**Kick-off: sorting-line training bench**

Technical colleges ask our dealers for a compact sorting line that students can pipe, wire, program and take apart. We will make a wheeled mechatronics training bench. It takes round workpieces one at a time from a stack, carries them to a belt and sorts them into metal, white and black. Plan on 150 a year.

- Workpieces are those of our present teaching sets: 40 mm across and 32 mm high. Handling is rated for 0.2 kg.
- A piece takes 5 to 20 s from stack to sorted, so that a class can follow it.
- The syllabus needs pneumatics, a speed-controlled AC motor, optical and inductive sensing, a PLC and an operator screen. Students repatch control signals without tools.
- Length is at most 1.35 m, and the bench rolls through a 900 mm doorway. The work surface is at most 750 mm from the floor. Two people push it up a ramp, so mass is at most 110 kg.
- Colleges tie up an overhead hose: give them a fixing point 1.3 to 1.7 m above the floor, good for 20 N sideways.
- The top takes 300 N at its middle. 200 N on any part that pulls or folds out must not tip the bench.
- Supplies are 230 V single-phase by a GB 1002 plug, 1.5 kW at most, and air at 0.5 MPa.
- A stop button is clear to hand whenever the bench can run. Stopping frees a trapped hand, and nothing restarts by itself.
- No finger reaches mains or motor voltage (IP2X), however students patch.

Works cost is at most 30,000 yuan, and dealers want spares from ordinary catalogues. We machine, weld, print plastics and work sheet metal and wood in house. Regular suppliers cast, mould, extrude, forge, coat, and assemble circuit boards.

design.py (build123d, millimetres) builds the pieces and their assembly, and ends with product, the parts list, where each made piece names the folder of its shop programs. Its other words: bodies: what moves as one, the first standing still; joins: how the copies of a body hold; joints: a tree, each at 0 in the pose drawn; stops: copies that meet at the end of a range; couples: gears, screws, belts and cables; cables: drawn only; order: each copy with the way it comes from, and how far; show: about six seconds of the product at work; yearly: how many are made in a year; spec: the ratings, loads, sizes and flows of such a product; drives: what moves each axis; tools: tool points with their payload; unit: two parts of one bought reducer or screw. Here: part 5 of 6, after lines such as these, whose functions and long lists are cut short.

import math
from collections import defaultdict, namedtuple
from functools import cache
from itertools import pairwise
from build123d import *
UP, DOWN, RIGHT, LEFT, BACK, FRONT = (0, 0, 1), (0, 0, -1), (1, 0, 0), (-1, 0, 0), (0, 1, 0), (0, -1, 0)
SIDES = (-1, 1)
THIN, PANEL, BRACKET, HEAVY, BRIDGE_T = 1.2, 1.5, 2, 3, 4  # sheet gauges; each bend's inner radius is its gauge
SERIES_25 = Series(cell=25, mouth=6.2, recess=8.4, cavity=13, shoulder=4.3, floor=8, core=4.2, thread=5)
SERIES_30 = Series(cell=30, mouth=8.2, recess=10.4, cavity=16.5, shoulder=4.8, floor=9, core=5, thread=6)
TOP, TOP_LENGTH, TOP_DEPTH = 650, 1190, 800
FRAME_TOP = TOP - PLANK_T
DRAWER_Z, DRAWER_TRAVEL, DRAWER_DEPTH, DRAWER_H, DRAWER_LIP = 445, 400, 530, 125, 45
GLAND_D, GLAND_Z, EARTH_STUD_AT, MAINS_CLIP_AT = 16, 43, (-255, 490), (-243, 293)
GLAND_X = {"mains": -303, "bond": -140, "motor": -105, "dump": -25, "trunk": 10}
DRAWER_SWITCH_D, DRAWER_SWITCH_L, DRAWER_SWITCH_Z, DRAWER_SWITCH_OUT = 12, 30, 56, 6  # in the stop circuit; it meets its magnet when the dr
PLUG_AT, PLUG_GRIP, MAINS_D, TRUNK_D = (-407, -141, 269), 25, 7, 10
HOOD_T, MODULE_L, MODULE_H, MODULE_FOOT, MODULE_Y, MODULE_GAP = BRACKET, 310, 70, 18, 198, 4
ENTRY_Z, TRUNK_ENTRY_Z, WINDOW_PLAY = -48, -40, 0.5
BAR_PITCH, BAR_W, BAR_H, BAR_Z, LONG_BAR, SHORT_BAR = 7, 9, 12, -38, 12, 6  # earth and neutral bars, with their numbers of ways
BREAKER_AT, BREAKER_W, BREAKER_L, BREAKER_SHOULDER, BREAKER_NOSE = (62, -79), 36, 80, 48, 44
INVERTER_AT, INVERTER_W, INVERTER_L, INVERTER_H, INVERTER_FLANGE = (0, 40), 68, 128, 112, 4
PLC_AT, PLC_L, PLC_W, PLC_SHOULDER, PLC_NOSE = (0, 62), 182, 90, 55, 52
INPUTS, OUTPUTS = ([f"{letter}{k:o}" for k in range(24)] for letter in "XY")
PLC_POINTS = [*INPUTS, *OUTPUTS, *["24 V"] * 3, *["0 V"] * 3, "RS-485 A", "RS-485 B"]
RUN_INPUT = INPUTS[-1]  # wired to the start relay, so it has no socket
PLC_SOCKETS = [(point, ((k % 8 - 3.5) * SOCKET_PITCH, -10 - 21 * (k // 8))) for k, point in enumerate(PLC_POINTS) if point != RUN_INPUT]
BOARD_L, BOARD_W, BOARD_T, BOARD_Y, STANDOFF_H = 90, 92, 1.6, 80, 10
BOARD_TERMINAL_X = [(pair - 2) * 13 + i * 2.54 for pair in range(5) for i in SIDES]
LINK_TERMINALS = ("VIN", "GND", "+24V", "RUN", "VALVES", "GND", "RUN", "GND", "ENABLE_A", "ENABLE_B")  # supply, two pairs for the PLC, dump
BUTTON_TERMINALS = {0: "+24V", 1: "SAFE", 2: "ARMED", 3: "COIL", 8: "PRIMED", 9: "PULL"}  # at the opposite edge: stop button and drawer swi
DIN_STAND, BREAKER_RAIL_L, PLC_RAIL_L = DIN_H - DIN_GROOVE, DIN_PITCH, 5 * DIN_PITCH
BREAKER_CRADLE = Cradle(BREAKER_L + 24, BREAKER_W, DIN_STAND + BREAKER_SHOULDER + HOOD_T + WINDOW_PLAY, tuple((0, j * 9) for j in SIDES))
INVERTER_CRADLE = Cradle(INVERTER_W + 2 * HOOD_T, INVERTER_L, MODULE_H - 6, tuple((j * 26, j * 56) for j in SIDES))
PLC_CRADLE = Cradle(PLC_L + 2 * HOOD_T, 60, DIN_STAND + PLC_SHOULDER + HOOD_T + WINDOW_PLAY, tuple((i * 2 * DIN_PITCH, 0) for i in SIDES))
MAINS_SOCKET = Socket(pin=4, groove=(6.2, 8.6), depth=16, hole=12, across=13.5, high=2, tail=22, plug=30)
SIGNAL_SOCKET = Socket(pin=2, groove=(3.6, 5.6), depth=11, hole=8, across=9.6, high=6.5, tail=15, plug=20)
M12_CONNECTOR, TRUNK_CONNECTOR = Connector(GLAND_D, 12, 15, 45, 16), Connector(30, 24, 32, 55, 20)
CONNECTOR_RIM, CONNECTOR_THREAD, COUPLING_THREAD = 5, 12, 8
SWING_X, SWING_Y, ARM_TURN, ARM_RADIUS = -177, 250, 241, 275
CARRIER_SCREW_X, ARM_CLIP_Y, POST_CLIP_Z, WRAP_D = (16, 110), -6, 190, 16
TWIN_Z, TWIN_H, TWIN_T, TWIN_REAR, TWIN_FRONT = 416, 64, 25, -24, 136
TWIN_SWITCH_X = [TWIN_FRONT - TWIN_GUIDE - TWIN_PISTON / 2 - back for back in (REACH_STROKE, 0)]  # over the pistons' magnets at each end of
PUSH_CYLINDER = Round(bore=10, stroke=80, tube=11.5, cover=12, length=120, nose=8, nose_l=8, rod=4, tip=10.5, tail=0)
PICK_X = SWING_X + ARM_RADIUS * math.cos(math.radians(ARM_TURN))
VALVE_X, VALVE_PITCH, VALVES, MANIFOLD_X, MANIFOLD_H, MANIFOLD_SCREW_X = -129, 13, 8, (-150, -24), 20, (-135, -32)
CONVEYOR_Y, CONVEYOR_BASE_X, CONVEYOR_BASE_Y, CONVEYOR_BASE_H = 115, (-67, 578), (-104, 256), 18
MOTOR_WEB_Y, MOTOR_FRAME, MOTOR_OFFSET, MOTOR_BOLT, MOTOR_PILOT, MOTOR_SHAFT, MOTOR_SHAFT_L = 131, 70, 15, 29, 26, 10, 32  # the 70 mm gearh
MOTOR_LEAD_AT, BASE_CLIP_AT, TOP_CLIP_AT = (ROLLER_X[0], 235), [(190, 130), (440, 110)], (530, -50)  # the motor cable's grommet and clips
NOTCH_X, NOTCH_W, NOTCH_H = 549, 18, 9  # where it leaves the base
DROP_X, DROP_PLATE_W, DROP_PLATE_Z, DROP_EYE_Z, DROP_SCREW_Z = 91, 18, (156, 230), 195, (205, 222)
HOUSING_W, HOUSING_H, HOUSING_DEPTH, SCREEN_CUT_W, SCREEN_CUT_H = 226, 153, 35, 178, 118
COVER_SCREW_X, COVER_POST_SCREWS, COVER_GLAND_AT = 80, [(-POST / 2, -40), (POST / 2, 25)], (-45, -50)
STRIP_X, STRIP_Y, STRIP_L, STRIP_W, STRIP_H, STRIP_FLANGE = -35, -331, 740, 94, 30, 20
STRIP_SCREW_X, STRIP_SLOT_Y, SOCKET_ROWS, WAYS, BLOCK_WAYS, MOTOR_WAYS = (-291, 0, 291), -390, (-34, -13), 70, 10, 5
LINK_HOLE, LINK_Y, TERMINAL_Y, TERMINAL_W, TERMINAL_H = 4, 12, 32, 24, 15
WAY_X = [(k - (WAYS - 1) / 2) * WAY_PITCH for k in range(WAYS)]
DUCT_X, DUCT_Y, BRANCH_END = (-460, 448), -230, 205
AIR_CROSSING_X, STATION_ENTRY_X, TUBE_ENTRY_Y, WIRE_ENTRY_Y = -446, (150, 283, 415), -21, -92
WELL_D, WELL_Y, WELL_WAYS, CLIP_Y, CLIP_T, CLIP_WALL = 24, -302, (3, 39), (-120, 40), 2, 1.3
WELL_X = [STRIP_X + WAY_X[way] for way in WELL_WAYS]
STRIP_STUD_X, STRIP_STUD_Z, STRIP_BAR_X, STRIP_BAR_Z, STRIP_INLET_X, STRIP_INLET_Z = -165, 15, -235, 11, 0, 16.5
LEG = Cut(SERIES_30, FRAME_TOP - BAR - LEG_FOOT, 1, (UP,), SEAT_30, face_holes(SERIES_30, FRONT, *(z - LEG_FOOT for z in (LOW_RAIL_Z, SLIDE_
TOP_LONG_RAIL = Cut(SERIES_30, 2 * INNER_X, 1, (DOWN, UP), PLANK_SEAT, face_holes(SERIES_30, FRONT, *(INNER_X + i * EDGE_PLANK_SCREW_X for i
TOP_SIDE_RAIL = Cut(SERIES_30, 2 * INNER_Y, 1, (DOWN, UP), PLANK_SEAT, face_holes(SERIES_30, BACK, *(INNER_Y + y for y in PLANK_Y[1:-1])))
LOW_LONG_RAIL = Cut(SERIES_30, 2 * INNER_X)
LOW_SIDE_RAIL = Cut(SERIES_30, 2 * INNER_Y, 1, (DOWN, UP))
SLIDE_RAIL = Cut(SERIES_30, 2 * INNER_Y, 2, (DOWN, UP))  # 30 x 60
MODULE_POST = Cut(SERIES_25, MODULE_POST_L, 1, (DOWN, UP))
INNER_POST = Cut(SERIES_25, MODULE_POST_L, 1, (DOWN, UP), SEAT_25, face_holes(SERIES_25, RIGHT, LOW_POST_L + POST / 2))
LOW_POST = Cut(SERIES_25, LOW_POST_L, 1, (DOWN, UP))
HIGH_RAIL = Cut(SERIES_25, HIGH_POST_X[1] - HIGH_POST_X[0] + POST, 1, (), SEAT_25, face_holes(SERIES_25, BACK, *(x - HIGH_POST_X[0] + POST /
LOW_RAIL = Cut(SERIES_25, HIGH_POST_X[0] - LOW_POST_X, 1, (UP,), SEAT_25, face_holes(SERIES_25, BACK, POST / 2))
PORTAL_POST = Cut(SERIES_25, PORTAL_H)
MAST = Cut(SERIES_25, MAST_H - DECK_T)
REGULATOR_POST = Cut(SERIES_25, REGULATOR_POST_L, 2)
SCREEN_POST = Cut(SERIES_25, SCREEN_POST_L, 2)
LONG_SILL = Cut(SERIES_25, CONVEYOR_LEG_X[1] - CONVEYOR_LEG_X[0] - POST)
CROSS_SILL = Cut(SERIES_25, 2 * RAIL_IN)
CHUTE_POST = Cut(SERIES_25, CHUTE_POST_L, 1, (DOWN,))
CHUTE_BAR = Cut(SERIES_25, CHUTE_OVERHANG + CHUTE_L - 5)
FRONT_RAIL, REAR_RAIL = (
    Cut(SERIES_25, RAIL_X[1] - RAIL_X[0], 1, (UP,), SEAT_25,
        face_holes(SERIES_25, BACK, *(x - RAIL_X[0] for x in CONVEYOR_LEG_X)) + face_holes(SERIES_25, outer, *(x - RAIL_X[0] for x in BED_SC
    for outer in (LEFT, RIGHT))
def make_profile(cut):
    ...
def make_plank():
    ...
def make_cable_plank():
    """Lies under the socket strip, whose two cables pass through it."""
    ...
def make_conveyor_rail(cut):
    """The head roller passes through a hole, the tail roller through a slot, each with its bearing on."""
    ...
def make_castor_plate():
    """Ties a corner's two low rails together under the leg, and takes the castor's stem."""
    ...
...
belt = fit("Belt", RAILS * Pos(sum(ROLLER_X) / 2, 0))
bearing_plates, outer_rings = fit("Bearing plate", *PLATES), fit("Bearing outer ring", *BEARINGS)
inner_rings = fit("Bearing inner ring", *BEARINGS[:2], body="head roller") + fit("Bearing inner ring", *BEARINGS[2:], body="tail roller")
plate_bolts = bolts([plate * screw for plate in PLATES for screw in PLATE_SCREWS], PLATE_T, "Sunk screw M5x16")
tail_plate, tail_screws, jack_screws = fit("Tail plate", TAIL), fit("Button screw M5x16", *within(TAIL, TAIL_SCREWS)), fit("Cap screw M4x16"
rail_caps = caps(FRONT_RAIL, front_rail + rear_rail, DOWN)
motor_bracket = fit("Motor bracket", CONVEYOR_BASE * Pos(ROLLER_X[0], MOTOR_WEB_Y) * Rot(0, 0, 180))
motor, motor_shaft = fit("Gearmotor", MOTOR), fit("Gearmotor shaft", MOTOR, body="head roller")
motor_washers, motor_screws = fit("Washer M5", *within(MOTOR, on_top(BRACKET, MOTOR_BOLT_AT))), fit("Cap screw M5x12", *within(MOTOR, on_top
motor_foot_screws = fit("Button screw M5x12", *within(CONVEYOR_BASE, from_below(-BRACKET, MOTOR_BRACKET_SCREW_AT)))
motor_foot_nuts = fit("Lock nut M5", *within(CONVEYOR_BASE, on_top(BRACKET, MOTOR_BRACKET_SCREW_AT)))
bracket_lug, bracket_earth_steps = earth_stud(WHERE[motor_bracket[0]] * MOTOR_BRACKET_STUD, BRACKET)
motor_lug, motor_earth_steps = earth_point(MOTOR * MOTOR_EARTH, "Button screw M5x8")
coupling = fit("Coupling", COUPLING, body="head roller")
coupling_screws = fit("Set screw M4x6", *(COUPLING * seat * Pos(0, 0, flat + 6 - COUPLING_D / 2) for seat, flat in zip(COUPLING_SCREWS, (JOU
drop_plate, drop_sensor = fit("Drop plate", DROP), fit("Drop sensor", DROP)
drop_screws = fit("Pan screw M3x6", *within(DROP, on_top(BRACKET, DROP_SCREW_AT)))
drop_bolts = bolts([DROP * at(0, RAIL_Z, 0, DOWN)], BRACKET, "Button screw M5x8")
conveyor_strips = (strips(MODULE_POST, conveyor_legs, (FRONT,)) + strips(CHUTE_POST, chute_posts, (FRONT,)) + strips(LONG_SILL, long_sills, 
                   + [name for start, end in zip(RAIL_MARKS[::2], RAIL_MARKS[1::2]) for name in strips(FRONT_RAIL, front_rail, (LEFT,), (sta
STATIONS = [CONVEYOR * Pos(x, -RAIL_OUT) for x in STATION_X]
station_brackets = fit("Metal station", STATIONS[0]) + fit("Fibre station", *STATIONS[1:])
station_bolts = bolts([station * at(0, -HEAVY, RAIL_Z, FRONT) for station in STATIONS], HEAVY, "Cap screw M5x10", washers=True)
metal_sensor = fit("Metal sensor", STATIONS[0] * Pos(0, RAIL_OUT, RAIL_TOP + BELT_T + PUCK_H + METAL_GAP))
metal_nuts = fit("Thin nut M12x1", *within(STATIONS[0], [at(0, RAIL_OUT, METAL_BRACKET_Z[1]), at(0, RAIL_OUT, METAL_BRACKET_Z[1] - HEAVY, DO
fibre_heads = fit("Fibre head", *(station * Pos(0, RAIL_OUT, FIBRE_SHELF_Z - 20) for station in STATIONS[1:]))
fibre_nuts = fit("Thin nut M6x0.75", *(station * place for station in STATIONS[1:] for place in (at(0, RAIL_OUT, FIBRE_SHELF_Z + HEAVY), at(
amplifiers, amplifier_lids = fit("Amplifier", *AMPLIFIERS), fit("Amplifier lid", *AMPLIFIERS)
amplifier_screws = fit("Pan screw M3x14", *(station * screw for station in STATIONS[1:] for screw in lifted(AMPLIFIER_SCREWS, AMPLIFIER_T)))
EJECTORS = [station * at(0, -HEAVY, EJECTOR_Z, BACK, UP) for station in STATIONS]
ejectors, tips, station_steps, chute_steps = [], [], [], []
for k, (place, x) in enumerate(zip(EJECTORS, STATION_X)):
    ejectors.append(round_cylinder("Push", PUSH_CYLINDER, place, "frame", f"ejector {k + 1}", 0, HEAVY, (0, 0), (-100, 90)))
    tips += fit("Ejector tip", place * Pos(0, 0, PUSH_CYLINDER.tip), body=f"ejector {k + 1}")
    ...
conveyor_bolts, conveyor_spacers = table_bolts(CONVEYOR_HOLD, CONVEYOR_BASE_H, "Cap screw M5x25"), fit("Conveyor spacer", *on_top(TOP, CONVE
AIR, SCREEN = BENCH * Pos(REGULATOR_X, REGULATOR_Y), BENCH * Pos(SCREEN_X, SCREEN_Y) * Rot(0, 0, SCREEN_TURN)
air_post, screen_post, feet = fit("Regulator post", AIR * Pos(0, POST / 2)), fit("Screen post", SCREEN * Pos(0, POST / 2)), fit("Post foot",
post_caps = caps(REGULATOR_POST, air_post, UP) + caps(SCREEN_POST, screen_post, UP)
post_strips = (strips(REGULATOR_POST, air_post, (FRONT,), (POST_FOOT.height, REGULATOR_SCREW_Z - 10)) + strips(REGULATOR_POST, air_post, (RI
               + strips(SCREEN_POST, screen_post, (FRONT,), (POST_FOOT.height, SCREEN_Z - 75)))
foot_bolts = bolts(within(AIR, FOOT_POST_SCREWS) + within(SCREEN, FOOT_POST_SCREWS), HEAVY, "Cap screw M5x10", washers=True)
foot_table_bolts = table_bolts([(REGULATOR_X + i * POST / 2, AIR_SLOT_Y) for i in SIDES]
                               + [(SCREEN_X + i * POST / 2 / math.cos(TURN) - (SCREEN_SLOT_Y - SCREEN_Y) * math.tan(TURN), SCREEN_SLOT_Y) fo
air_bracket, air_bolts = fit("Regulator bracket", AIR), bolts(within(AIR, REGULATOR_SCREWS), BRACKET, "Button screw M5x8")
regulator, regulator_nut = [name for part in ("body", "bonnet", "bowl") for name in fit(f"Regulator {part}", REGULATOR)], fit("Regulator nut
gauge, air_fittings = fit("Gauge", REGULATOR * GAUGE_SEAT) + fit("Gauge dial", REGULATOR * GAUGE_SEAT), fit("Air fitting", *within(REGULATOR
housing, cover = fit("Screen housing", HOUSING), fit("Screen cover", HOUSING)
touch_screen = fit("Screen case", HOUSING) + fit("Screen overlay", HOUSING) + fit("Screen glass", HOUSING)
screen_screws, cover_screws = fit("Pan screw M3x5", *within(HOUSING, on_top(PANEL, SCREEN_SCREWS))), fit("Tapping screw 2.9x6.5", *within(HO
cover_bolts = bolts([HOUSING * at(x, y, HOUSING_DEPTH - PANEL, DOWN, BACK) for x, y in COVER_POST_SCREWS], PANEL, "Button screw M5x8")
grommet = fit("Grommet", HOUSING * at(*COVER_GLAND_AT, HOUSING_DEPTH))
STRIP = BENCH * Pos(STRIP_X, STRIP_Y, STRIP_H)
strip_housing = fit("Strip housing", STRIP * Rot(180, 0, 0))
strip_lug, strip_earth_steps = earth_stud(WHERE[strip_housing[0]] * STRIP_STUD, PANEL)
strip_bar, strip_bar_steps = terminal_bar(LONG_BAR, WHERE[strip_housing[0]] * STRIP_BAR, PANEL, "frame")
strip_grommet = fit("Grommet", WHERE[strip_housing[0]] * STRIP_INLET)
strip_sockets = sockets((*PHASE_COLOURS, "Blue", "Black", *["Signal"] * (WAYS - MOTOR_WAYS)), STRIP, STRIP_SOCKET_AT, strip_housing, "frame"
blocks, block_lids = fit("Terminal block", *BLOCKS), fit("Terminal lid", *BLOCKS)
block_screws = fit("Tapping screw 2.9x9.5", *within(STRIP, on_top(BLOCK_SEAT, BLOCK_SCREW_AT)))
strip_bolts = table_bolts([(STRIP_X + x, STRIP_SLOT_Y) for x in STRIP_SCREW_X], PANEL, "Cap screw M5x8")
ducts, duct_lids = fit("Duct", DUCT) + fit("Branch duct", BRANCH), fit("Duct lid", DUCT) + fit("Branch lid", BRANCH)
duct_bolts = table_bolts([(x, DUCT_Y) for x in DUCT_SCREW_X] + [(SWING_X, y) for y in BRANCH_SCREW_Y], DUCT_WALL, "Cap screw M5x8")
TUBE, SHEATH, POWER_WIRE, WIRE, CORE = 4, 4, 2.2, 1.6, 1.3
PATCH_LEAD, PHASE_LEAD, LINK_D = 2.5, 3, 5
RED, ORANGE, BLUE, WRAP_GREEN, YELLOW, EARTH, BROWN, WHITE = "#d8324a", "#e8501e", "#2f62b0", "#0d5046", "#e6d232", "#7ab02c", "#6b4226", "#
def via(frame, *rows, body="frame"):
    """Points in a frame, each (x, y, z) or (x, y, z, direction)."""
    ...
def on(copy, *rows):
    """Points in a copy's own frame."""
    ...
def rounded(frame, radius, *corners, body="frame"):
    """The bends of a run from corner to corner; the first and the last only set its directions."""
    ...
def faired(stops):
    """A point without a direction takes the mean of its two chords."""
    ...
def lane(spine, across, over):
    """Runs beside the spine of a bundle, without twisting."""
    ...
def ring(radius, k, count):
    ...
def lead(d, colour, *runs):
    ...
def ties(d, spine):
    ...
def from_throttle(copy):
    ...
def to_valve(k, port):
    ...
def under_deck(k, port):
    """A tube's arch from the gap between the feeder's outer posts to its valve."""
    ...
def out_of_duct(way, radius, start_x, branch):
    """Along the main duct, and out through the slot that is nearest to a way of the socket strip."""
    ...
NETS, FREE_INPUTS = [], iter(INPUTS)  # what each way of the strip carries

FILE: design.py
def wired(d, colour, nets, *runs, start_x=None):
    """A device's lead to the next free ways of the strip, a core for each net; down the branch duct unless it joins the main duct at start_x."""
    way = len(NETS)
    NETS.extend(nets)
    run = out_of_duct(way, max(3.2 * d, 8), start_x or SWING_X + 5 - 2.5 * (way % 5), start_x is None)
    mouths = [via(STRIP, (x, TERMINAL_Y + TERMINAL_W / 2 - 5.5, TERMINAL_MOUTH_Z, FRONT)) for x in WAY_X[way:len(NETS)]]
    lead(d, colour, *runs, run, mouths[0])
    for core, mouth in zip((BLUE, "black", WHITE), mouths[1:]):
        lead(CORE, core, run[-1:], mouth)


def sensed(colour, *runs, start_x=None):
    """A sensor's three cores."""
    wired(SHEATH, colour, ("24 V", "0 V", next(FREE_INPUTS)), *runs, start_x=start_x)


def twin(colour, *runs, start_x=None):
    """A switch's two wires, side by side."""
    for i, net in zip(SIDES, ("24 V", next(FREE_INPUTS))):
        wired(CORE, colour, [net], lane([stop for run in runs for stop in run], i * CORE / 2, 0), start_x=start_x)


def through(clip, d, way, aside=0):
    """Both ends of a clip's eye; a lead that is tied alongside lies that much further from its screw."""
    x, _, z = clip_eye(d)
    return on(clip, *((x + aside, -5 * i * way[1], z, way) for i in (1, -1)))


def backward(run):
    return [stop._replace(way=-stop.way) for stop in reversed(faired(run))]


# Air: regulator to manifold, across the duct
lead(6, ORANGE, on(air_fittings[1], (0, 0, FITTING_L, UP)),
     via(BENCH, (-415, -330, 132), (-402, -308, 92), (-409, -292, 44), (-430, -272, 15), (AIR_CROSSING_X, DUCT_Y - 15, 14, BACK), (AIR_CROSSING_X, DUCT_Y + 15, 14, BACK),
         (-462, -172, 26), (-488, -120, 43), (-504, -50, 42), (-498, -3, 31)), on(valve_bank[0], (*MANIFOLD_INLET.position, RIGHT)))

# Air: feeder, on valve 1
lead(TUBE, ORANGE, from_throttle(feed_throttles[0]), via(BENCH, (-495, 50, 182), (-490, 116, 140), (-482, 126, 92), (-466, 92, 80), (-446, 42, 104)), to_valve(0, 1))
FEED_DROP = via(BENCH, (-585, 44, 171, DOWN), (-574, 32, 118))
lead(TUBE, "#55707e", from_throttle(feed_throttles[1]), FEED_DROP, via(BENCH, (-538, 16, 98), (-470, 6, 108)), to_valve(0, 0))
ties(7.5, lane(FEED_DROP, 0, 0.7)[:1])

# Air: arm, on valves 5 to 8. Between its two clips the bundle hangs free in a bow behind the bridge: 250 long, of which the swing's whole range takes 235
BOW = via(PORTAL, (-27, 39, 345, (-0.15, 0.4, -1)), (-38, 70, 292, (-0.25, 0.1, -1)), (-49, 58, 252))
ARM_SPINE = (via(ARM, (258, -31, 432, (-1, 0, 0.05)), body="slide") + via(ARM, (110, -31, 459, (-1, 0, 0.25)), (38, -30, 465, (-1, 0, -0.15)), (-14, -24, 449, (-1, 0.15, -0.6)), body="arm")
             + through(arm_clip[0], WRAP_D, FRONT) + BOW + through(post_clip[0], WRAP_D, FRONT)
             + via(BENCH, (-217, 252, 130), (-204, 238, 62), (-184, 216, 24), (SWING_X - 3, BRANCH_END - 22, 16, FRONT)))
UPPER_WRAP, RISER = ARM_SPINE[4:7], ARM_SPINE[8:-1]


def to_feeder(y, start):
    """Out of the branch duct's side and up between the feeder's outer posts."""
    return rounded(BENCH, 22, (SWING_X - 4, start, 16), (SWING_X - 4, y, 16), (PICK_X, y, 16)) + via(BENCH, (-233, y, 21), (-259, y, 48), (-277, y, 82), (-302, y + 4, 121, (-0.75, 0.1, 0.65)))


def round_lift(z):
    return via(ARM, (289, -24, z), body="slide")


# Valve, its port (1 has air while the coil is off: reach out, lift up, gripper shut), where the tube joins the bundle, and its way there
ARM_TUBES = [
    (4, 0, 2, from_throttle(twin_throttles[1]) + via(ARM, (76, -30, 460), body="arm")), (4, 1, 4, from_throttle(twin_throttles[0]) + via(ARM, (-17, -28, 447), body="arm")),
    (5, 1, 0, from_throttle(lift_throttles[0]) + via(ARM, (288, -14, 426), body="slide")), (5, 0, 0, from_throttle(lift_throttles[1]) + via(ARM, (288, -14, 446), body="slide")),
    *((6, 1 - k, 0, from_throttle(fitting) + via(ARM, (297 + 3 * k, 15 - 3 * k, 398, (0, -0.3, 1)), (302 + 3 * k, -4, 426), body="slide") + round_lift(438 + 4 * k)) for k, fitting in enumerate(gripper_throttles)),
    *((7, 1 - k, 9, from_throttle(fitting) + via(PORTAL, (-33 + 4 * k, 2 - 4 * k, 262))) for k, fitting in enumerate(vane_throttles))]
for k, (valve, port, start, head) in enumerate(ARM_TUBES):
    lead(TUBE, (ORANGE, BLUE)[k % 2], head, lane(ARM_SPINE + to_feeder(TUBE_ENTRY_Y + 8, BRANCH_END), *ring(4.6 * (k > 0), k, 7))[start:], under_deck(valve, port))
lead(WRAP_D, WRAP_GREEN, RISER)
lead(WRAP_D, WRAP_GREEN, UPPER_WRAP)
ties(14.5, ARM_SPINE[1:3] + to_feeder(TUBE_ENTRY_Y + 8, BRANCH_END)[3:4])
ties(10.5, via(ARM, (297.5, 14.5, 398, (0, -0.3, 1)), (303.5, -3, 427, (0, -0.7, 0.7)), body="slide"))

# Air: ejectors, on valves 2 to 4
STATION_DROPS = [via(BENCH, *rows, (x + 10, -203, 24), (x - 8, -222, 17)) for x, rows in zip(STATION_ENTRY_X, (
    ((157, -116, 186), (169, -131, 148), (181, -146, 104), (174, -178, 48)),
    ((287, -116, 188), (326, -136, 143), (344, -150, 102), (313, -181, 46)),
    ((412, -116, 186), (424, -134, 142), (447, -155, 88), (442, -180, 48))))]

for k, ((_, _, fittings, *_), drop) in enumerate(zip(ejectors, STATION_DROPS)):
    for port, fitting in enumerate(fittings):
        y, z = DUCT_Y + 7 - 4.2 * port, 10 + 4.2 * k
        head = from_throttle(fitting) + via(EJECTORS[k], *([(19, 9, -80), (14, 10, -135)] if port == 0 else []))
        feeder_side = rounded(BENCH, 14, (0, y, z), (SWING_X - 4, y, z), (SWING_X - 4, 0, z)) + lane(to_feeder(TUBE_ENTRY_Y - 8, DUCT_Y), 4.2 * port - 2.1, 4.2 * (k - 1))
        lead(TUBE, (ORANGE, BLUE)[port], head, lane(drop, 2.1 - 4.2 * port, -2), via(BENCH, (STATION_ENTRY_X[k] - 45, y, z, LEFT)), feeder_side, under_deck(k + 1, 1 - port))

# Leads: motor. It is sheathed all the way, clipped under the conveyor's base and on the top, and has slack between them for the base's slots
MOTOR_SPLIT_X = STRIP_X + WAY_X[MOTOR_WAYS] + 25


def under_base(aside):
    """Down through the conveyor's grommet, through the clips, out of the notch and into the duct's open end."""
    x, y, low = MOTOR_LEAD_AT[0] - 1.5, MOTOR_LEAD_AT[1] - 2.5 + 0.8 * aside, MAINS_D / 2 + 0.5
    return (rounded(CONVEYOR, 21, (x, y, 80), (x, y, low), (x + 80, y - 20, low)) + [stop for clip in base_clips for stop in through(clip, MAINS_D, BACK, aside)]
            + via(CONVEYOR, (520 + aside, 40, low, (0.3, -1, 0)), (532 + aside, -40, low), (NOTCH_X - 3 + aside, CONVEYOR_BASE_Y[0], low, FRONT)) + through(top_clip[0], MAINS_D, FRONT, aside)
            + via(BENCH, (508 + aside, -165, low), (DUCT_X[1] + 8, DUCT_Y - 4 - 0.8 * aside, 9, LEFT)))


MOTOR_BOTTOM = on(motor[0], (0, -MOTOR_OFFSET - MOTOR_FRAME / 2 + 1, MOTOR_WEB_Y + BRACKET - MOTOR_LEAD_AT[1], FRONT))
MOTOR_SPLIT = via(BENCH, (DUCT_X[1] - 90, DUCT_Y - 5, 25, LEFT), (MOTOR_SPLIT_X, DUCT_Y - 5, 25, LEFT))
lead(MAINS_D, "grey", MOTOR_BOTTOM, under_base(0), MOTOR_SPLIT)
for phase in "UVW":
    wired(POWER_WIRE, "black", [phase], MOTOR_SPLIT[1:], start_x=MOTOR_SPLIT_X)
NETS.append("spare")
wired(POWER_WIRE, EARTH, ["PE"], MOTOR_SPLIT[1:], start_x=MOTOR_SPLIT_X)
lead(POWER_WIRE, EARTH, on(motor_lug, (*LUG_MOUTH, UP)), via(BENCH, (14, 392, 108, DOWN), (24, 358, 80), (24, 292, 70)), on(bracket_lug, (*LUG_MOUTH, DOWN)))

# Leads: valve coils and the feeder's sensors
FEEDER_LOOM = via(BENCH, (-318, -56, 30), (-282, -58, 26), (-250, -72, 16), (-216, -86, 15)) + via(BENCH, (SWING_X - 5, WIRE_ENTRY_Y - 22, 21, FRONT))
BEHIND_VALVES = via(BENCH, (-324, 55, 36), (-324, -25, 33))
for k, (coil, output) in enumerate(zip(coil_plugs, COIL_OUTPUTS)):
    for pole, (colour, net) in enumerate((("#8e1a2c", output), ("black", "0 V"))):
        x = 3.6 * pole - 1.8
        head = on(coil, (x, -50, 19.5, FRONT)) + (on(coil, (x + 7, -63, 7)) if k < VALVES else on(coil, (x - 9, -60, 14)) + lane(BEHIND_VALVES, x, 0))
        wired(WIRE, colour, [net], head, lane(FEEDER_LOOM, *ring(1.8 + 1.7 * pole, k, VALVES + 1))[k >= VALVES - 1:])
twin("black", on(feed_switch, (9, 0, -10, DOWN)), via(BENCH, (-535, 16, 212), (-570, 28, 206), (-585, 48, 171, DOWN), (-576, 37, 118), (-545, 50, 62), (-470, 70, 36), (-348, 74, 36)), BEHIND_VALVES, FEEDER_LOOM[1:])
for i, head in zip(SIDES, (on(stack_sensor[0], (0, 0, 44, UP)) + via(BENCH, (-386, 120, 186), (-372, 131, 130), (-345, 103, 58)),
                           on(pick_sensor[0], (0, 8, 8, BACK)) + via(BENCH, (-305, 120, 184), (-334, 131, 130), (-336, 103, 58)))):
    sensed("black", head, lane(BEHIND_VALVES, 2 * i, 3), lane(FEEDER_LOOM, 2 * i, -3)[1:])
ties(12.5, FEEDER_LOOM[1:3])
ties(PUSH_CYLINDER.tube + 2, via(FEED, (0, 0, -PUSH_CYLINDER.length / 2, UP)))

# Leads: the arm's switches
ARM_LEADS = [
    (0, on(gripper_switch[0], (10, *SWITCH_EYE, (1, 0, 0.9))) + via(GRIPPER, (21, -6, 10), body="hand") + via(ARM, (293, 19, 398, (0, -0.3, 1)), (304, 0, 430), body="slide") + round_lift(446)),
    (0, on(lift_switch, (10, 0, 10, UP)) + via(ARM, (274, -21, 435), body="slide")),
    *((start, on(switch, (-10, *SWITCH_EYE, LEFT)) + via(ARM, (x - 21, -22, TWIN_Z + 15), body="arm")) for switch, x, start in zip(twin_switches, TWIN_SWITCH_X, (4, 3))),
    *((9, on(switch, (10, *SWITCH_EYE, RIGHT)) + via(VANE, (x, y, -79))) for switch, (x, y) in zip(vane_switches, ((-13, -7), (4, -3))))]
for k, (start, head) in enumerate(ARM_LEADS):
    twin(WHITE, head, lane(ARM_SPINE, *ring(6, k + 0.5, 7))[start:])

# Leads: conveyor
for k, ((*_, switch, _), drop) in enumerate(zip(ejectors, STATION_DROPS)):
    sensor = (on(metal_sensor[0], (0, 0, 74, UP), (8, -15, 90), (13, -42, 68)) + via(STATIONS[k], (4, -12, 260)) if k == 0 else
              on(amplifiers[k - 1], (36, 0, AMPLIFIER_T / 2, RIGHT)) + via(STATIONS[k], (-15, -21, 256)))
    joins_at = STATION_ENTRY_X[k] - 30
    in_duct = via(BENCH, (joins_at, DUCT_Y, 22, LEFT))
    sensed("black" if k == 0 else WHITE, sensor, via(EJECTORS[k], (24, -8, -42), (13, -10, -120)), lane(drop, -2.1, 2), in_duct, start_x=joins_at)
    twin("grey", on(switch, (9, 0, -10, DOWN)), via(EJECTORS[k], (-2, 11, -135)), lane(drop, 2.1, 1.5), in_duct, start_x=joins_at)
    ties(10.5, drop[1:4])
for amplifier, head in zip(amplifiers, fibre_heads):
    lead(POWER_WIRE, "black", on(head, (0, 2.5, 31, BACK), (-2, 44, 33), (-12, 55, 36)), on(amplifier, (-36, 0, AMPLIFIER_T / 2, RIGHT)))
sensed("black", on(drop_sensor[0], (0, DROP_EYE_Z - 8, -9, FRONT)), via(BENCH, (88, 200, 60), (84, 230, 27, (0, 1, -0.15)), (76, 312, 27), (42, 354, 52)),
       under_base(MAINS_D / 2 + CLIP_WALL + SHEATH / 2), start_x=DUCT_X[1])

# Leads: lamp and screen
LAMP_DROP = via(BENCH, (-108, 282, 190), (-111, 279, 105), (-130, 274, 55), (-160, 268, 29))
for k, (colour, net) in enumerate(zip((RED, YELLOW, WHITE, "black"), (*TOWER_OUTPUTS, "0 V"))):
    wired(WIRE, colour, [net], lane(on(lamp[0], (0, 0, -11, DOWN)) + LAMP_DROP + via(BENCH, (SWING_X + 4, 245, 25), (SWING_X + 2, BRANCH_END - 5, 25, FRONT)), *ring(1.6, k, 4)))
lead(10, WRAP_GREEN, LAMP_DROP)
wired(SHEATH, "black", ("24 V", "0 V", *PLC_POINTS[-2:]), on(touch_screen[0], (*COVER_GLAND_AT, 12, UP), (*COVER_GLAND_AT, HOUSING_DEPTH + 8, UP)), via(SCREEN, (30, 38, 188), (14, 46, 140), (10, 50, 45)),
      via(BENCH, (DUCT_X[1] + 6, DUCT_Y - 2, 21, LEFT)), start_x=DUCT_X[1])

# Each way's link from its terminal to its socket
for k, (x, y) in enumerate(STRIP_SOCKET_AT):
    z = 1 - (MAINS_SOCKET if k < MOTOR_WAYS else SIGNAL_SOCKET).tail
    lead(WIRE, (YELLOW, "#1f8a4c", RED, BLUE, "black")[k if k < MOTOR_WAYS else 0], via(STRIP, (x, TERMINAL_Y - TERMINAL_W / 2 + 5.5, TERMINAL_MOUTH_Z, FRONT)),
         rounded(STRIP, 6, (x, TERMINAL_Y, TERMINAL_MOUTH_Z), (x, LINK_Y, TERMINAL_MOUTH_Z), (x, LINK_Y, z), (x, y, z)), via(STRIP, (x, y + 3, z, FRONT)))

# Inside the modules and the strip, wires run in one level under all parts
LOOM_Z, STRIP_LOOM_Z = DRAWER_Z + THIN + 3.5, TOP + 5
FREE_WAYS = {bar: iter(bar_ways(ways)) for bar, ways in ((earth_bar, LONG_BAR), (strip_bar, LONG_BAR), *((bar, SHORT_BAR) for bar in (neutral_bar, inverter_bar, plc_bar)))}


def hook_up(d, colour, start, end, *between, level=LOOM_Z):
    """From one terminal to a level, along it by way of the points between, and to the other; each terminal's points lead away from it."""
    radius, legs = 3 * d, []
    for stop in (start[-1], end[-1]):
        out = stop.point + stop.way * (radius + 1)
        legs.append([stop.point - stop.way * 50, *[out] * (abs(stop.way.Z) < 0.5 and abs(out.Z - level) > 2), Vector(out.X, out.Y, level)])
    corners = legs[0] + [Vector(x, y, level) for x, y, _ in between] + legs[1][::-1]
    lead(d, colour, start, rounded(Pos(), radius, *corners, body=start[0].body), backward(end))


def chained(d, colour, *terminals, level=LOOM_Z):
    for start, end in pairwise(terminals):
        hook_up(d, colour, start, end, level=level)


def bar_way(bar):
    """The next free terminal of a bar."""
    return on(bar, (next(FREE_WAYS[bar]), -BAR_W / 2, BAR_H / 2, FRONT))


def lug_mouth(lug):
    return on(lug, (*LUG_MOUTH, UP))


def socket_tail(copy, size=SIGNAL_SOCKET):
    return on(copy, (0, 0, -size.tail, DOWN))


def pin(link, k, size=M12_CONNECTOR):
    """A contact at the back of a panel socket."""
    return on(link.socket, (*(ring(3, k, 4) if size is M12_CONNECTOR else ring(4 + 3 * (k % 3), k, 36)), -size.tail, DOWN))


def plug_tail(link, size=M12_CONNECTOR):
    return on(link.plug, (0, 0, CONNECTOR_RIM + size.length, UP))


def gland_core(gland, k, cores=3):
    """Where a lead's sheath ends. Cores: live, neutral, earth; or U, V, W, earth."""
    return on(gland, (*ring(1.6, k, cores), -8, DOWN))


def into_gland(gland):
    return on(gland, (0, 0, 25, DOWN), (0, 0, -8, DOWN))


def in_the_drawer(radius, *corners):
    return rounded(DRAWER, radius, *corners, body="drawer")

def drawer_x(copy):
    return WHERE[copy].position.X - DRAWER.position.X


# From the strip to the drawer
WELL_TOP, WELL_ASIDE, LOOP_Y, LOOP_REACH = TOP - 2, 2.5, DRAWER_DEPTH + 90, 60
ENTRY_LEVEL = THIN + MODULE_H + ENTRY_Z


def to_drawer(well, gland, tied=False):
    """Down a well in the top, back through its clips or tied beside them, and in a loop that gives the drawer its travel, through a gland in its rear wall."""
    d, clips = ((MAINS_D, motor_clips), (TRUNK_D, trunk_clips))[well]
    aside, x, low, high = (d / 2 + CLIP_WALL + SHEATH / 2) * tied, GLAND_X[gland], FRAME_TOP - 3.5 * d, FRAME_TOP - 20 - DRAWER_Z
    drop = Pos(WELL_X[well] + WELL_ASIDE - aside, WELL_Y)
    return (via(drop, (0, 0, WELL_TOP, DOWN)) + rounded(drop, 3.1 * d, (0, 0, TOP + 60), (0, 0, low), (0, 90, low)) + [stop for clip in clips for stop in through(clip, d, BACK, aside)]
            + via(DRAWER, (x + 25, LOOP_Y, high, BACK), (x + 13, LOOP_Y + LOOP_REACH, (high + GLAND_Z) / 2, DOWN), (x, LOOP_Y, GLAND_Z, FRONT), (x, DRAWER_DEPTH - 10, GLAND_Z, FRONT), body="drawer"))


# The trunk makes the standard exercise's 24 V connections at one go; unplugged, it leaves the sockets to be patched by hand.
# The motor cable has no plug: it is wired in at both ends, and its phases end in safety sockets there
TRUNK, MOTOR_CABLE, BOND, DUMP_LEAD = to_drawer(1, "trunk"), to_drawer(0, "motor"), to_drawer(0, "bond", True), to_drawer(1, "dump", True)
TRUNK_TURN_Y, LINK_TURN_Y, LINK_FLOOR = 448, 422, THIN + 4
TRUNK_END = [(drawer_x(trunk_link.plug), y, THIN + MODULE_H + TRUNK_ENTRY_Z) for y in (TRUNK_TURN_Y, 0)]
lead(TRUNK_D, "grey", TRUNK, in_the_drawer(32, *((GLAND_X["trunk"], y, GLAND_Z) for y in (DRAWER_DEPTH, TRUNK_TURN_Y)), *TRUNK_END), backward(plug_tail(trunk_link, TRUNK_CONNECTOR)))
lead(MAINS_D, "grey", MOTOR_CABLE, into_gland(motor_gland))
for k, net in enumerate(dict.fromkeys(NETS[MOTOR_WAYS:])):
    colour = {"24 V": RED, "0 V": "black"}.get(net, YELLOW)
    core = via(Pos(TRUNK[0].point), (*ring(1 + k % 3 * 1.4, k, 32), 0, UP))
    chained(CORE, colour, core, *(socket_tail(socket) for socket, carried in zip(strip_sockets, NETS) if carried == net), level=STRIP_LOOM_Z)
    hook_up(CORE, colour, pin(trunk_link, k, TRUNK_CONNECTOR), socket_tail(plc_socket(net, -1)))


def strip_tag(way):
    return on(strip_sockets[way], (0, 0, -MAINS_SOCKET.tail, (0, 1, -0.7)), (0, 9, STRIP_LOOM_Z - TOP - STRIP_H, BACK))


def from_well(run, k):
    """One of the four cores where a sheath ends in the well."""
    return via(Pos(run[0].point), (*ring(1.7, k, 4), 0, UP))


for way in range(3):
    hook_up(POWER_WIRE, "black", from_well(MOTOR_CABLE, way), strip_tag(way), level=STRIP_LOOM_Z)

# Earth on the top: a bonding wire of its own from the power module to the strip's bar, and a terminal there for each branch
for lug, (x, y), bow in ((top_lug, (4, -6.5), [(WELL_X[0] + 17, WELL_Y + 4, -46)]), (frame_lug, (-3, -6.5), [(WELL_X[0] - 25, WELL_Y - 8, -42)])):
    well = via(BENCH, (WELL_X[0] + x, WELL_Y + y, -2, UP))
    hook_up(POWER_WIRE, EARTH, bar_way(strip_bar), lug_mouth(lug) + via(BENCH, *bow, (WELL_X[0] + x, WELL_Y + y, -22, UP)) + well, level=STRIP_LOOM_Z)
FRONT_BOND = lug_mouth(front_lug) + on(front_lug, (LUG_MOUTH[0] + 7, 0, LUG_MOUTH[2] + 7, RIGHT), (LUG_MOUTH[0] + 14, 0, LUG_MOUTH[2], DOWN))
for end in (from_well(MOTOR_CABLE, 3), strip_tag(MOTOR_WAYS - 1), lug_mouth(strip_lug), FRONT_BOND):
    hook_up(POWER_WIRE, EARTH, bar_way(strip_bar), end, level=STRIP_LOOM_Z)
hook_up(POWER_WIRE, EARTH, *map(lug_mouth, rear_lugs), level=FRAME_TOP - 21)


def from_grommet(k):
    return on(power_grommet[0], (2.2 * k, 0, 12, DOWN), (2.2 * k, 0, -6, DOWN))


hook_up(POWER_WIRE, EARTH, bar_way(strip_bar), backward(BOND[:1]), level=STRIP_LOOM_Z)
lead(SHEATH, EARTH, BOND, from_grommet(1))
hook_up(POWER_WIRE, EARTH, from_grommet(1)[1:], bar_way(earth_bar))
hook_up(POWER_WIRE, EARTH, lug_mouth(drawer_lug) + via(DRAWER, (EARTH_STUD_AT[0] + 22, EARTH_STUD_AT[1] - 22, 34), body="drawer") + from_grommet(-1), bar_way(earth_bar))

# The dump valve's lead passes the strip by, and plugs into the button module
DUMP_WAY = min(range(WAYS), key=lambda way: abs(WAY_X[way] - STRIP_INLET_X))
lead(SHEATH, "grey", on(dump_plug[0], (0, -50, 19.5, FRONT), (12, -68, 8)), lane(FEEDER_LOOM, 0, 4), out_of_duct(DUMP_WAY, 13, SWING_X + 6, True), on(strip_grommet[0], (0, 0, 0, DOWN)),
     via(BENCH, (STRIP_X + 14, WELL_Y - 1, 14, (1, -0.15, 0))), DUMP_LEAD, in_the_drawer(15, (GLAND_X["dump"], DRAWER_DEPTH, GLAND_Z), (GLAND_X["dump"], LINK_TURN_Y + 18, LINK_FLOOR),
     (drawer_x(button_links[2].plug), LINK_TURN_Y + 18, LINK_FLOOR), (drawer_x(button_links[2].plug), LINK_TURN_Y - 40, ENTRY_LEVEL + 10))[:-1], backward(plug_tail(button_links[2])))

# Links between the modules, behind them
for k, (one, other) in enumerate(((power_link, button_links[0]), (plc_link, button_links[1]), (inverter_link, button_links[3]))):
    y, (x0, x1) = LINK_TURN_Y + 6 * k, (drawer_x(one.plug), drawer_x(other.plug))
    lead(LINK_D, "black", plug_tail(one), via(DRAWER, (x0 + 20, y, LINK_FLOOR + 12, (1, 0, -0.35)), (x0 + 45, y, LINK_FLOOR + 4, RIGHT), (x1 - 45, y, LINK_FLOOR + 4, RIGHT), (x1 - 20, y, LINK_FLOOR + 12, (1, 0, 0.35)),
                                              body="drawer"), backward(plug_tail(other)))
lead(SHEATH, "black", on(drawer_switch[0], (0, 0, DRAWER_SWITCH_L, UP), (-16, 0, DRAWER_SWITCH_L + 16, LEFT)), backward(plug_tail(button_links[4])))

# Patch leads
for k, ends in enumerate(zip(patch_plugs[::2], patch_plugs[1::2])):
    tops, high = [on(end, (0, 0, SIGNAL_SOCKET.high + SIGNAL_SOCKET.plug, UP)) for end in ends], DRAWER_Z + THIN + MODULE_H + 40 + 1.2 * k
    hook_up(PATCH_LEAD, {"Plus": RED, "Minus": "black"}.get(PATCHES[k][0].split()[0], YELLOW), *tops, level=high)
for ends in zip(phase_plugs[::2], phase_plugs[1::2]):
    tops = [on(end, (0, 0, MAINS_SOCKET.high + MAINS_SOCKET.plug, UP)) for end in ends]
    hook_up(PHASE_LEAD, "black", *tops, level=tops[0][0].point.Z + 4 * PHASE_LEAD)

# Mains lead; its spare length hangs in three turns from a clip under the drawer. The leads of PLC and inverter are plugged into the two outlets
TURNS = [(ring(56 - n % 5, 3 - n, 6)[0], ring(101 - n / 2, 3 - n, 6)[1], n) for n in range(1, 20)]
MAINS_X = GLAND_X["mains"]


def from_plug(copy):
    return on(copy, (0, 0, -PLUG_GRIP, UP), (0, 0, 0, UP))


lead(MAINS_D, WHITE, from_plug(plug[0]), via(Pos(PLUG_AT), *((71 + x + 0.16 * z, 1.6 * n, 63 + z) for x, z, n in TURNS), body="drawer"), through(mains_clip[0], MAINS_D, FRONT),
     via(DRAWER, (MAINS_X + 110, 340, -12, BACK), (MAINS_X + 40, DRAWER_DEPTH + 20, -16, BACK), (MAINS_X + 14, DRAWER_DEPTH + 72, 12, UP), (MAINS_X, DRAWER_DEPTH + 30, GLAND_Z, FRONT),
         (MAINS_X, DRAWER_DEPTH - 10, GLAND_Z, FRONT), body="drawer"), into_gland(power_gland))
for outlet_plug, gland in zip(outlet_plugs, (plc_gland, inverter_gland)):
    x0, x1, high = drawer_x(outlet_plug), drawer_x(gland), WHERE[outlet_plug].position.Z - DRAWER_Z
    y = LINK_TURN_Y + 0.06 * (x1 - x0)
    lead(MAINS_D, WHITE, from_plug(outlet_plug), in_the_drawer(24, (x0, 0, high), (x0, y, high), (x1, y, ENTRY_LEVEL + 20), (x1, LINK_TURN_Y - 60, ENTRY_LEVEL - 4)), into_gland(gland))

# Power module
MAINS_CORES = (BROWN, BLUE, EARTH)


def breaker_screw(end, side):
    """Mains comes in at end 1, and live is on side -1; a wire turns aside in front of the cradle's leg."""
    return on(breaker, (end * BREAKER_L / 2, side * 9, 30, (end, 0, 0)), (end * (BREAKER_L / 2 + 7), side * 16, 30, (0, side, 0)))


def fuse_tail(k, side):
    return on(fuses[k], (3 * side, 0, -26, DOWN))


def supply_screw(k, pole):
    """Poles: live, neutral, earth, minus, plus."""
    return on(supplies[k], (73, 13 * (pole - 2), 12, UP))


for k, end in enumerate((breaker_screw(1, -1), breaker_screw(1, 1), bar_way(earth_bar))):
    hook_up(POWER_WIRE, MAINS_CORES[k], gland_core(power_gland, k), end)
chained(POWER_WIRE, BROWN, breaker_screw(-1, -1), *(fuse_tail(k, -1) for k in range(len(fuses))))
chained(POWER_WIRE, BROWN, fuse_tail(0, 1), *(supply_screw(k, 0) for k in range(len(supplies))))
hook_up(POWER_WIRE, BLUE, breaker_screw(-1, 1), bar_way(neutral_bar))
for k in range(len(supplies)):
    hook_up(POWER_WIRE, BLUE, bar_way(neutral_bar), supply_screw(k, 1))
    hook_up(POWER_WIRE, EARTH, bar_way(earth_bar), supply_screw(k, 2))
for k, outlet in enumerate(outlets):
    for colour, source, (x, y) in zip(MAINS_CORES, (fuse_tail(k + 1, 1), bar_way(neutral_bar), bar_way(earth_bar)), ((8, -4), (-8, -4), (0, 10))):
        hook_up(POWER_WIRE, colour, source, on(outlet, (x, y, -20, DOWN)))
for end in (lug_mouth(module_lugs[0]), socket_tail(power_sockets[0], MAINS_SOCKET), pin(power_link, 2)):
    hook_up(POWER_WIRE, EARTH, bar_way(earth_bar), end)
for k, ends in enumerate((map(socket_tail, power_sockets[1:3]), (pin(power_link, 0), pin(power_link, 1)), map(socket_tail, power_sockets[3:]))):
    for colour, pole, end in zip((RED, "black"), (4, 3), ends):
        hook_up(POWER_WIRE, colour, supply_screw(k, pole), end)


# Inverter module
def inverter_screw(way, k):
    """At the rear: live, neutral, earth, U, V, W. At the front: the enable pair, seven inputs and outputs, and their common."""
    return on(inverter, ((k - 2.5) * 10 if way == BACK else (k - 4.5) * 6, way[1] * INVERTER_L / 2, 44, way))


for k, end in enumerate((inverter_screw(BACK, 0), inverter_screw(BACK, 1), bar_way(inverter_bar))):
    hook_up(POWER_WIRE, MAINS_CORES[k], gland_core(inverter_gland, k), end)
for end in (lug_mouth(module_lugs[1]), inverter_screw(BACK, 2), socket_tail(phase_sockets[3], MAINS_SOCKET), gland_core(motor_gland, 3, 4)):
    hook_up(POWER_WIRE, EARTH, bar_way(inverter_bar), end)
for k, (source, load) in enumerate(zip(phase_sockets, motor_sockets)):
    hook_up(POWER_WIRE, "black", inverter_screw(BACK, 3 + k), socket_tail(source, MAINS_SOCKET))
    hook_up(POWER_WIRE, "black", socket_tail(load, MAINS_SOCKET), gland_core(motor_gland, k, 4))
for k, socket in enumerate(inverter_sockets):
    hook_up(CORE, YELLOW, socket_tail(socket), inverter_screw(FRONT, k + 2))
for k in range(2):
    hook_up(WIRE, WHITE, pin(inverter_link, k), inverter_screw(FRONT, k), *(world(INVERTER, -48 + 3 * k, y) for y in (112, -42)))

# PLC module: mains has the rear row's end to itself
COMMONS = [f"COM{k + 1}" for k in range(5)]
PLC_ROWS = {BACK: ["L", None, "N", None, "PE", None, None, "S/S", *INPUTS],
            FRONT: [*(name for k, common in enumerate(COMMONS) for name in (common, *OUTPUTS[4 * k:4 * k + 4])), *OUTPUTS[20:], *PLC_POINTS[-2:]]}


def plc_screw(name):
    way, row = next((way, row) for way, row in PLC_ROWS.items() if name in row)
    return on(plc, (5.2 * (row.index(name) - 15.5), way[1] * PLC_W / 2, 40, way))


for k, end in enumerate((plc_screw("L"), plc_screw("N"), bar_way(plc_bar))):
    hook_up(POWER_WIRE, MAINS_CORES[k], gland_core(plc_gland, k), end)
for end in (lug_mouth(module_lugs[2]), plc_screw("PE")):
    hook_up(POWER_WIRE, EARTH, bar_way(plc_bar), end)
for socket, (point, _) in zip(plc_sockets, PLC_SOCKETS):
    if point not in ("24 V", "0 V"):
        hook_up(CORE, YELLOW, socket_tail(socket), plc_screw(point))
chained(WIRE, RED, pin(plc_link, 0), *(socket_tail(plc_socket("24 V", k)) for k in range(3)), *map(plc_screw, COMMONS[3:]))
hook_up(WIRE, WHITE, pin(plc_link, 1), plc_screw(RUN_INPUT))
chained(WIRE, ORANGE, pin(plc_link, 2), *map(plc_screw, COMMONS[2::-1]))
chained(WIRE, "black", pin(plc_link, 3), *(socket_tail(plc_socket("0 V", k)) for k in range(3)), plc_screw("S/S"))


# Button module: the stop button with the drawer switch in series, the first yellow button (reset) and the first green one (start) are wired to the board; each other device has a socket, and each row its common
def control_tail(copy, side):
    return on(copy, (3 * side, 0, -28, DOWN))


def board_screw(way, k):
    return on(stop_board[0], (BOARD_TERMINAL_X[k], way[1] * (BOARD_W / 2 - 1), BOARD_T + 4, way))


LINK_PINS = [pin(link, k) for link, poles in zip(button_links, (2, 4, 2, 2)) for k in range(poles)]
for k, (net, contact) in enumerate(zip(LINK_TERMINALS, LINK_PINS)):
    hook_up(WIRE, {"VIN": RED, "+24V": RED, "VALVES": ORANGE, "GND": "black"}.get(net, WHITE), board_screw(FRONT, k), contact)
hook_up(POWER_WIRE, EARTH, pin(button_links[0], 2), lug_mouth(module_lugs[3]))
hook_up(WIRE, RED, control_tail(stop_button[0], 1), pin(button_links[4], 0))
for k, end in zip(BUTTON_TERMINALS, (control_tail(stop_button[0], -1), pin(button_links[4], 1), *(control_tail(button, side) for button in (reset_button, start_button) for side in SIDES))):
    hook_up(WIRE, RED, end, board_screw(BACK, k))
for devices, row, colour in ((signals, button_sockets[:8], "black"), (keys, button_sockets[8:], RED)):
    for device, socket in zip(devices, row):
        hook_up(WIRE, YELLOW, control_tail(device, 1), socket_tail(socket))
    chained(WIRE, colour, *(control_tail(device, -1) for device in devices), socket_tail(row[-1]))


if __name__ == "__main__":
    assembly = Compound(children=[
        *[place * make_profile(LEG) for place in PLACES["Leg"]],  # Leg
        *[place * make_profile(LOW_SIDE_RAIL) for place in PLACES["Low side rail"]],  # Low side rail
        *[place * make_profile(SLIDE_RAIL) for place in PLACES["Slide rail"]],  # Slide rail
        *[place * make_profile(TOP_SIDE_RAIL) for place in PLACES["Top side rail"]],  # Top side rail
        *[place * make_profile(TOP_LONG_RAIL) for place in PLACES["Top long rail"]],  # Top long rail
        *[place * make_profile(LOW_LONG_RAIL) for place in PLACES["Low long rail"]],  # Low long rail
        *[place * make_plank() for place in PLACES["Plank"]],  # Plank
        *[place * make_cable_plank() for place in PLACES["Cable plank"]],  # Cable plank
        *[place * make_castor_plate() for place in PLACES["Castor plate"]],  # Castor plate
        *[place * make_floor_panel() for place in PLACES["Floor panel"]],  # Floor panel
        *[place * make_side_panel() for place in PLACES["Side panel"]],  # Side panel
        *[place * make_back_panel() for place in PLACES["Back panel"]],  # Back panel
        *[place * make_drawer_box() for place in PLACES["Drawer box"]],  # Drawer box
        *[place * make_drawer_front() for place in PLACES["Drawer front"]],  # Drawer front
        *[place * make_power_panel() for place in PLACES["Power panel"]],  # Power panel
        *[place * make_button_panel() for place in PLACES["Button panel"]],  # Button panel
        *[place * make_plc_panel() for place in PLACES["PLC panel"]],  # PLC panel
        *[place * make_inverter_panel() for place in PLACES["Inverter panel"]],  # Inverter panel
        *[place * make_cradle(BREAKER_CRADLE) for place in PLACES["Breaker cradle"]],  # Breaker cradle
        *[place * make_cradle(INVERTER_CRADLE) for place in PLACES["Inverter cradle"]],  # Inverter cradle
        *[place * make_cradle(PLC_CRADLE) for place in PLACES["PLC cradle"]],  # PLC cradle
        *[place * make_stop_board() for place in PLACES["Stop board"]],  # Stop board
        *[place * make_puck_rack() for place in PLACES["Workpiece rack"]],  # Workpiece rack
        *[place * make_puck() for place in PLACES["Metal workpiece"]],  # Metal workpiece
        *[place * make_puck() for place in PLACES["White workpiece"]],  # White workpiece
        *[place * make_puck() for place in PLACES["Black workpiece"]],  # Black workpiece
        *[place * make_feeder_base() for place in PLACES["Feeder base"]],  # Feeder base
        *[place * make_profile(LOW_POST) for place in PLACES["Low post"]],  # Low post
        *[place * make_profile(INNER_POST) for place in PLACES["Inner post"]],  # Inner post
        *[place * make_profile(MODULE_POST) for place in PLACES["Module post"]],  # Module post
        *[place * make_profile(HIGH_RAIL) for place in PLACES["High rail"]],  # High rail
        *[place * make_profile(LOW_RAIL) for place in PLACES["Low rail"]],  # Low rail
        *[place * make_high_deck() for place in PLACES["High deck"]],  # High deck
        *[place * make_low_deck() for place in PLACES["Low deck"]],  # Low deck
        *[place * make_magazine() for place in PLACES["Magazine"]],  # Magazine
        *[place * make_nest() for place in PLACES["Nest"]],  # Nest
        *[place * make_feed_bracket() for place in PLACES["Feed bracket"]],  # Feed bracket
        *[place * make_pusher() for place in PLACES["Pusher"]],  # Pusher
        *[place * make_profile(PORTAL_POST) for place in PLACES["Portal post"]],  # Portal post
        *[place * make_profile(MAST) for place in PLACES["Mast"]],  # Mast
        *[place * make_mast_foot() for place in PLACES["Mast foot"]],  # Mast foot
        *[place * make_mast_socket() for place in PLACES["Mast socket"]],  # Mast socket
        *[place * make_post_angle() for place in PLACES["Post angle"]],  # Post angle
        *[place * make_gusset() for place in PLACES["Gusset"]],  # Gusset
        *[place * make_bridge() for place in PLACES["Bridge"]],  # Bridge
        *[place * make_lamp_bracket() for place in PLACES["Lamp bracket"]],  # Lamp bracket
        *[place * make_carrier() for place in PLACES["Carrier"]],  # Carrier
        *[place * make_lift_angle() for place in PLACES["Lift angle"]],  # Lift angle
        *[place * make_gripper_adapter() for place in PLACES["Gripper adapter"]],  # Gripper adapter
        *[place * make_finger() for place in PLACES["Finger"]],  # Finger
        *[place * make_conveyor_base() for place in PLACES["Conveyor base"]],  # Conveyor base
        *[place * make_profile(LONG_SILL) for place in PLACES["Long sill"]],  # Long sill
        *[place * make_profile(CROSS_SILL) for place in PLACES["Cross sill"]],  # Cross sill
        *[place * make_conveyor_rail(FRONT_RAIL) for place in PLACES["Front rail"]],  # Front rail
        *[place * make_conveyor_rail(REAR_RAIL) for place in PLACES["Rear rail"]],  # Rear rail
        *[place * make_slider_bed() for place in PLACES["Slider bed"]],  # Slider bed
        *[place * make_head_roller() for place in PLACES["Head roller"]],  # Head roller
        *[place * make_tail_roller() for place in PLACES["Tail roller"]],  # Tail roller
        *[place * make_bearing_plate() for place in PLACES["Bearing plate"]],  # Bearing plate
        *[place * make_tail_plate() for place in PLACES["Tail plate"]],  # Tail plate
        *[place * make_motor_bracket() for place in PLACES["Motor bracket"]],  # Motor bracket
        *[place * make_drop_plate() for place in PLACES["Drop plate"]],  # Drop plate
        *[place * make_metal_station() for place in PLACES["Metal station"]],  # Metal station
        *[place * make_fibre_station() for place in PLACES["Fibre station"]],  # Fibre station
        *[place * make_ejector_tip() for place in PLACES["Ejector tip"]],  # Ejector tip
        *[place * make_profile(CHUTE_POST) for place in PLACES["Chute post"]],  # Chute post
        *[place * make_profile(CHUTE_BAR) for place in PLACES["Chute bar"]],  # Chute bar
        *[place * make_chute_floor() for place in PLACES["Chute floor"]],  # Chute floor
        *[place * make_chute_bracket() for place in PLACES["Chute bracket"]],  # Chute bracket
        *[place * make_profile(REGULATOR_POST) for place in PLACES["Regulator post"]],  # Regulator post
        *[place * make_profile(SCREEN_POST) for place in PLACES["Screen post"]],  # Screen post
        *[place * make_post_foot() for place in PLACES["Post foot"]],  # Post foot
        *[place * make_regulator_bracket() for place in PLACES["Regulator bracket"]],  # Regulator bracket
        *[place * make_screen_housing() for place in PLACES["Screen housing"]],  # Screen housing
        *[place * make_screen_cover() for place in PLACES["Screen cover"]],  # Screen cover
        *[place * make_strip_housing() for place in PLACES["Strip housing"]],  # Strip housing
        *[place * make_corner_cube() for place in PLACES["Corner cube"]],  # Corner cube
        *[place * make_corner_cover() for place in PLACES["Corner cover"]],  # Corner cover
        *[place * make_plank_cap() for place in PLACES["Plank cap"]],  # Plank cap
        *[place * make_end_cap(1) for place in PLACES["End cap"]],  # End cap
        *[place * make_end_cap(2) for place in PLACES["Wide end cap"]],  # Wide end cap
        *[place * make_strip(SERIES_25, 84) for place in PLACES["Strip 6x84"]],  # Strip 6x84
        *[place * make_strip(SERIES_25, 89.5) for place in PLACES["Strip 6x89.5"]],  # Strip 6x89.5
        *[place * make_strip(SERIES_25, 95) for place in PLACES["Strip 6x95"]],  # Strip 6x95
        *[place * make_strip(SERIES_25, 98.5) for place in PLACES["Strip 6x98.5"]],  # Strip 6x98.5
        *[place * make_strip(SERIES_25, 100) for place in PLACES["Strip 6x100"]],  # Strip 6x100
        *[place * make_strip(SERIES_25, 103) for place in PLACES["Strip 6x103"]],  # Strip 6x103
        *[place * make_strip(SERIES_25, 127) for place in PLACES["Strip 6x127"]],  # Strip 6x127
        *[place * make_strip(SERIES_25, 132) for place in PLACES["Strip 6x132"]],  # Strip 6x132
        *[place * make_strip(SERIES_25, 137) for place in PLACES["Strip 6x137"]],  # Strip 6x137
        *[place * make_strip(SERIES_25, 141) for place in PLACES["Strip 6x141"]],  # Strip 6x141
        *[place * make_strip(SERIES_25, 184) for place in PLACES["Strip 6x184"]],  # Strip 6x184
        *[place * make_strip(SERIES_25, 316) for place in PLACES["Strip 6x316"]],  # Strip 6x316
        *[place * make_strip(SERIES_25, 368) for place in PLACES["Strip 6x368"]],  # Strip 6x368
        *[place * make_strip(SERIES_25, 751.5) for place in PLACES["Strip 6x751.5"]],  # Strip 6x751.5
        *[place * make_strip(SERIES_30, 500) for place in PLACES["Strip 8x500"]],  # Strip 8x500
        *[place * make_strip(SERIES_30, 690) for place in PLACES["Strip 8x690"]],  # Strip 8x690
        *[place * make_strip(SERIES_30, 850) for place in PLACES["Strip 8x850"]],  # Strip 8x850

        *[place * make_castor_stem() for place in PLACES["Braked castor stem"]],  # Braked castor stem
        *[place * make_castor_fork(True) for place in PLACES["Braked castor fork"]],  # Braked castor fork
        *[place * make_castor_wheel() for place in PLACES["Braked castor wheel"]],  # Braked castor wheel
        *[place * make_castor_stem() for place in PLACES["Castor stem"]],  # Castor stem
        *[place * make_castor_fork(False) for place in PLACES["Castor fork"]],  # Castor fork
        *[place * make_castor_wheel() for place in PLACES["Castor wheel"]],  # Castor wheel
        *[place * make_slide_channel() for place in PLACES["Slide channel"]],  # Slide channel
        *[place * make_slide_runner() for place in PLACES["Slide runner"]],  # Slide runner
        *[place * make_pull() for place in PLACES["Drawer pull"]],  # Drawer pull
        *[place * make_supply() for place in PLACES["Supply 24 V"]],  # Supply 24 V
        *[place * make_supply() for place in PLACES["Supply 5 V"]],  # Supply 5 V
        *[place * make_din_rail(BREAKER_RAIL_L) for place in PLACES["Breaker rail"]],  # Breaker rail
        *[place * make_din_rail(PLC_RAIL_L) for place in PLACES["PLC rail"]],  # PLC rail
        *[place * make_breaker() for place in PLACES["Breaker"]],  # Breaker
        *[place * make_outlet() for place in PLACES["Outlet"]],  # Outlet
        *[place * make_fuse_holder() for place in PLACES["Fuse holder"]],  # Fuse holder
        *[place * make_control("lamp") for place in PLACES["Yellow lamp"]],  # Yellow lamp
        *[place * make_control("lamp") for place in PLACES["Green lamp"]],  # Green lamp
        *[place * make_control("lamp") for place in PLACES["Red lamp"]],  # Red lamp
        *[place * make_control("button") for place in PLACES["Yellow button"]],  # Yellow button
        *[place * make_control("button") for place in PLACES["Green button"]],  # Green button
        *[place * make_control("button") for place in PLACES["Red button"]],  # Red button
        *[place * make_control("selector") for place in PLACES["Selector"]],  # Selector
        *[place * make_control("buzzer") for place in PLACES["Buzzer"]],  # Buzzer
        *[place * make_control("stop") for place in PLACES["Emergency stop"]],  # Emergency stop
        *[place * make_plc() for place in PLACES["PLC"]],  # PLC
        *[place * make_inverter() for place in PLACES["Inverter"]],  # Inverter
        *[place * make_socket(SIGNAL_SOCKET) for place in PLACES["Signal socket"]],  # Signal socket
        *[place * make_socket(SIGNAL_SOCKET) for place in PLACES["Plus socket"]],  # Plus socket
        *[place * make_socket(SIGNAL_SOCKET) for place in PLACES["Minus socket"]],  # Minus socket
        *[place * make_socket(MAINS_SOCKET) for place in PLACES["Yellow socket"]],  # Yellow socket
        *[place * make_socket(MAINS_SOCKET) for place in PLACES["Green socket"]],  # Green socket
        *[place * make_socket(MAINS_SOCKET) for place in PLACES["Red socket"]],  # Red socket
        *[place * make_socket(MAINS_SOCKET) for place in PLACES["Blue socket"]],  # Blue socket
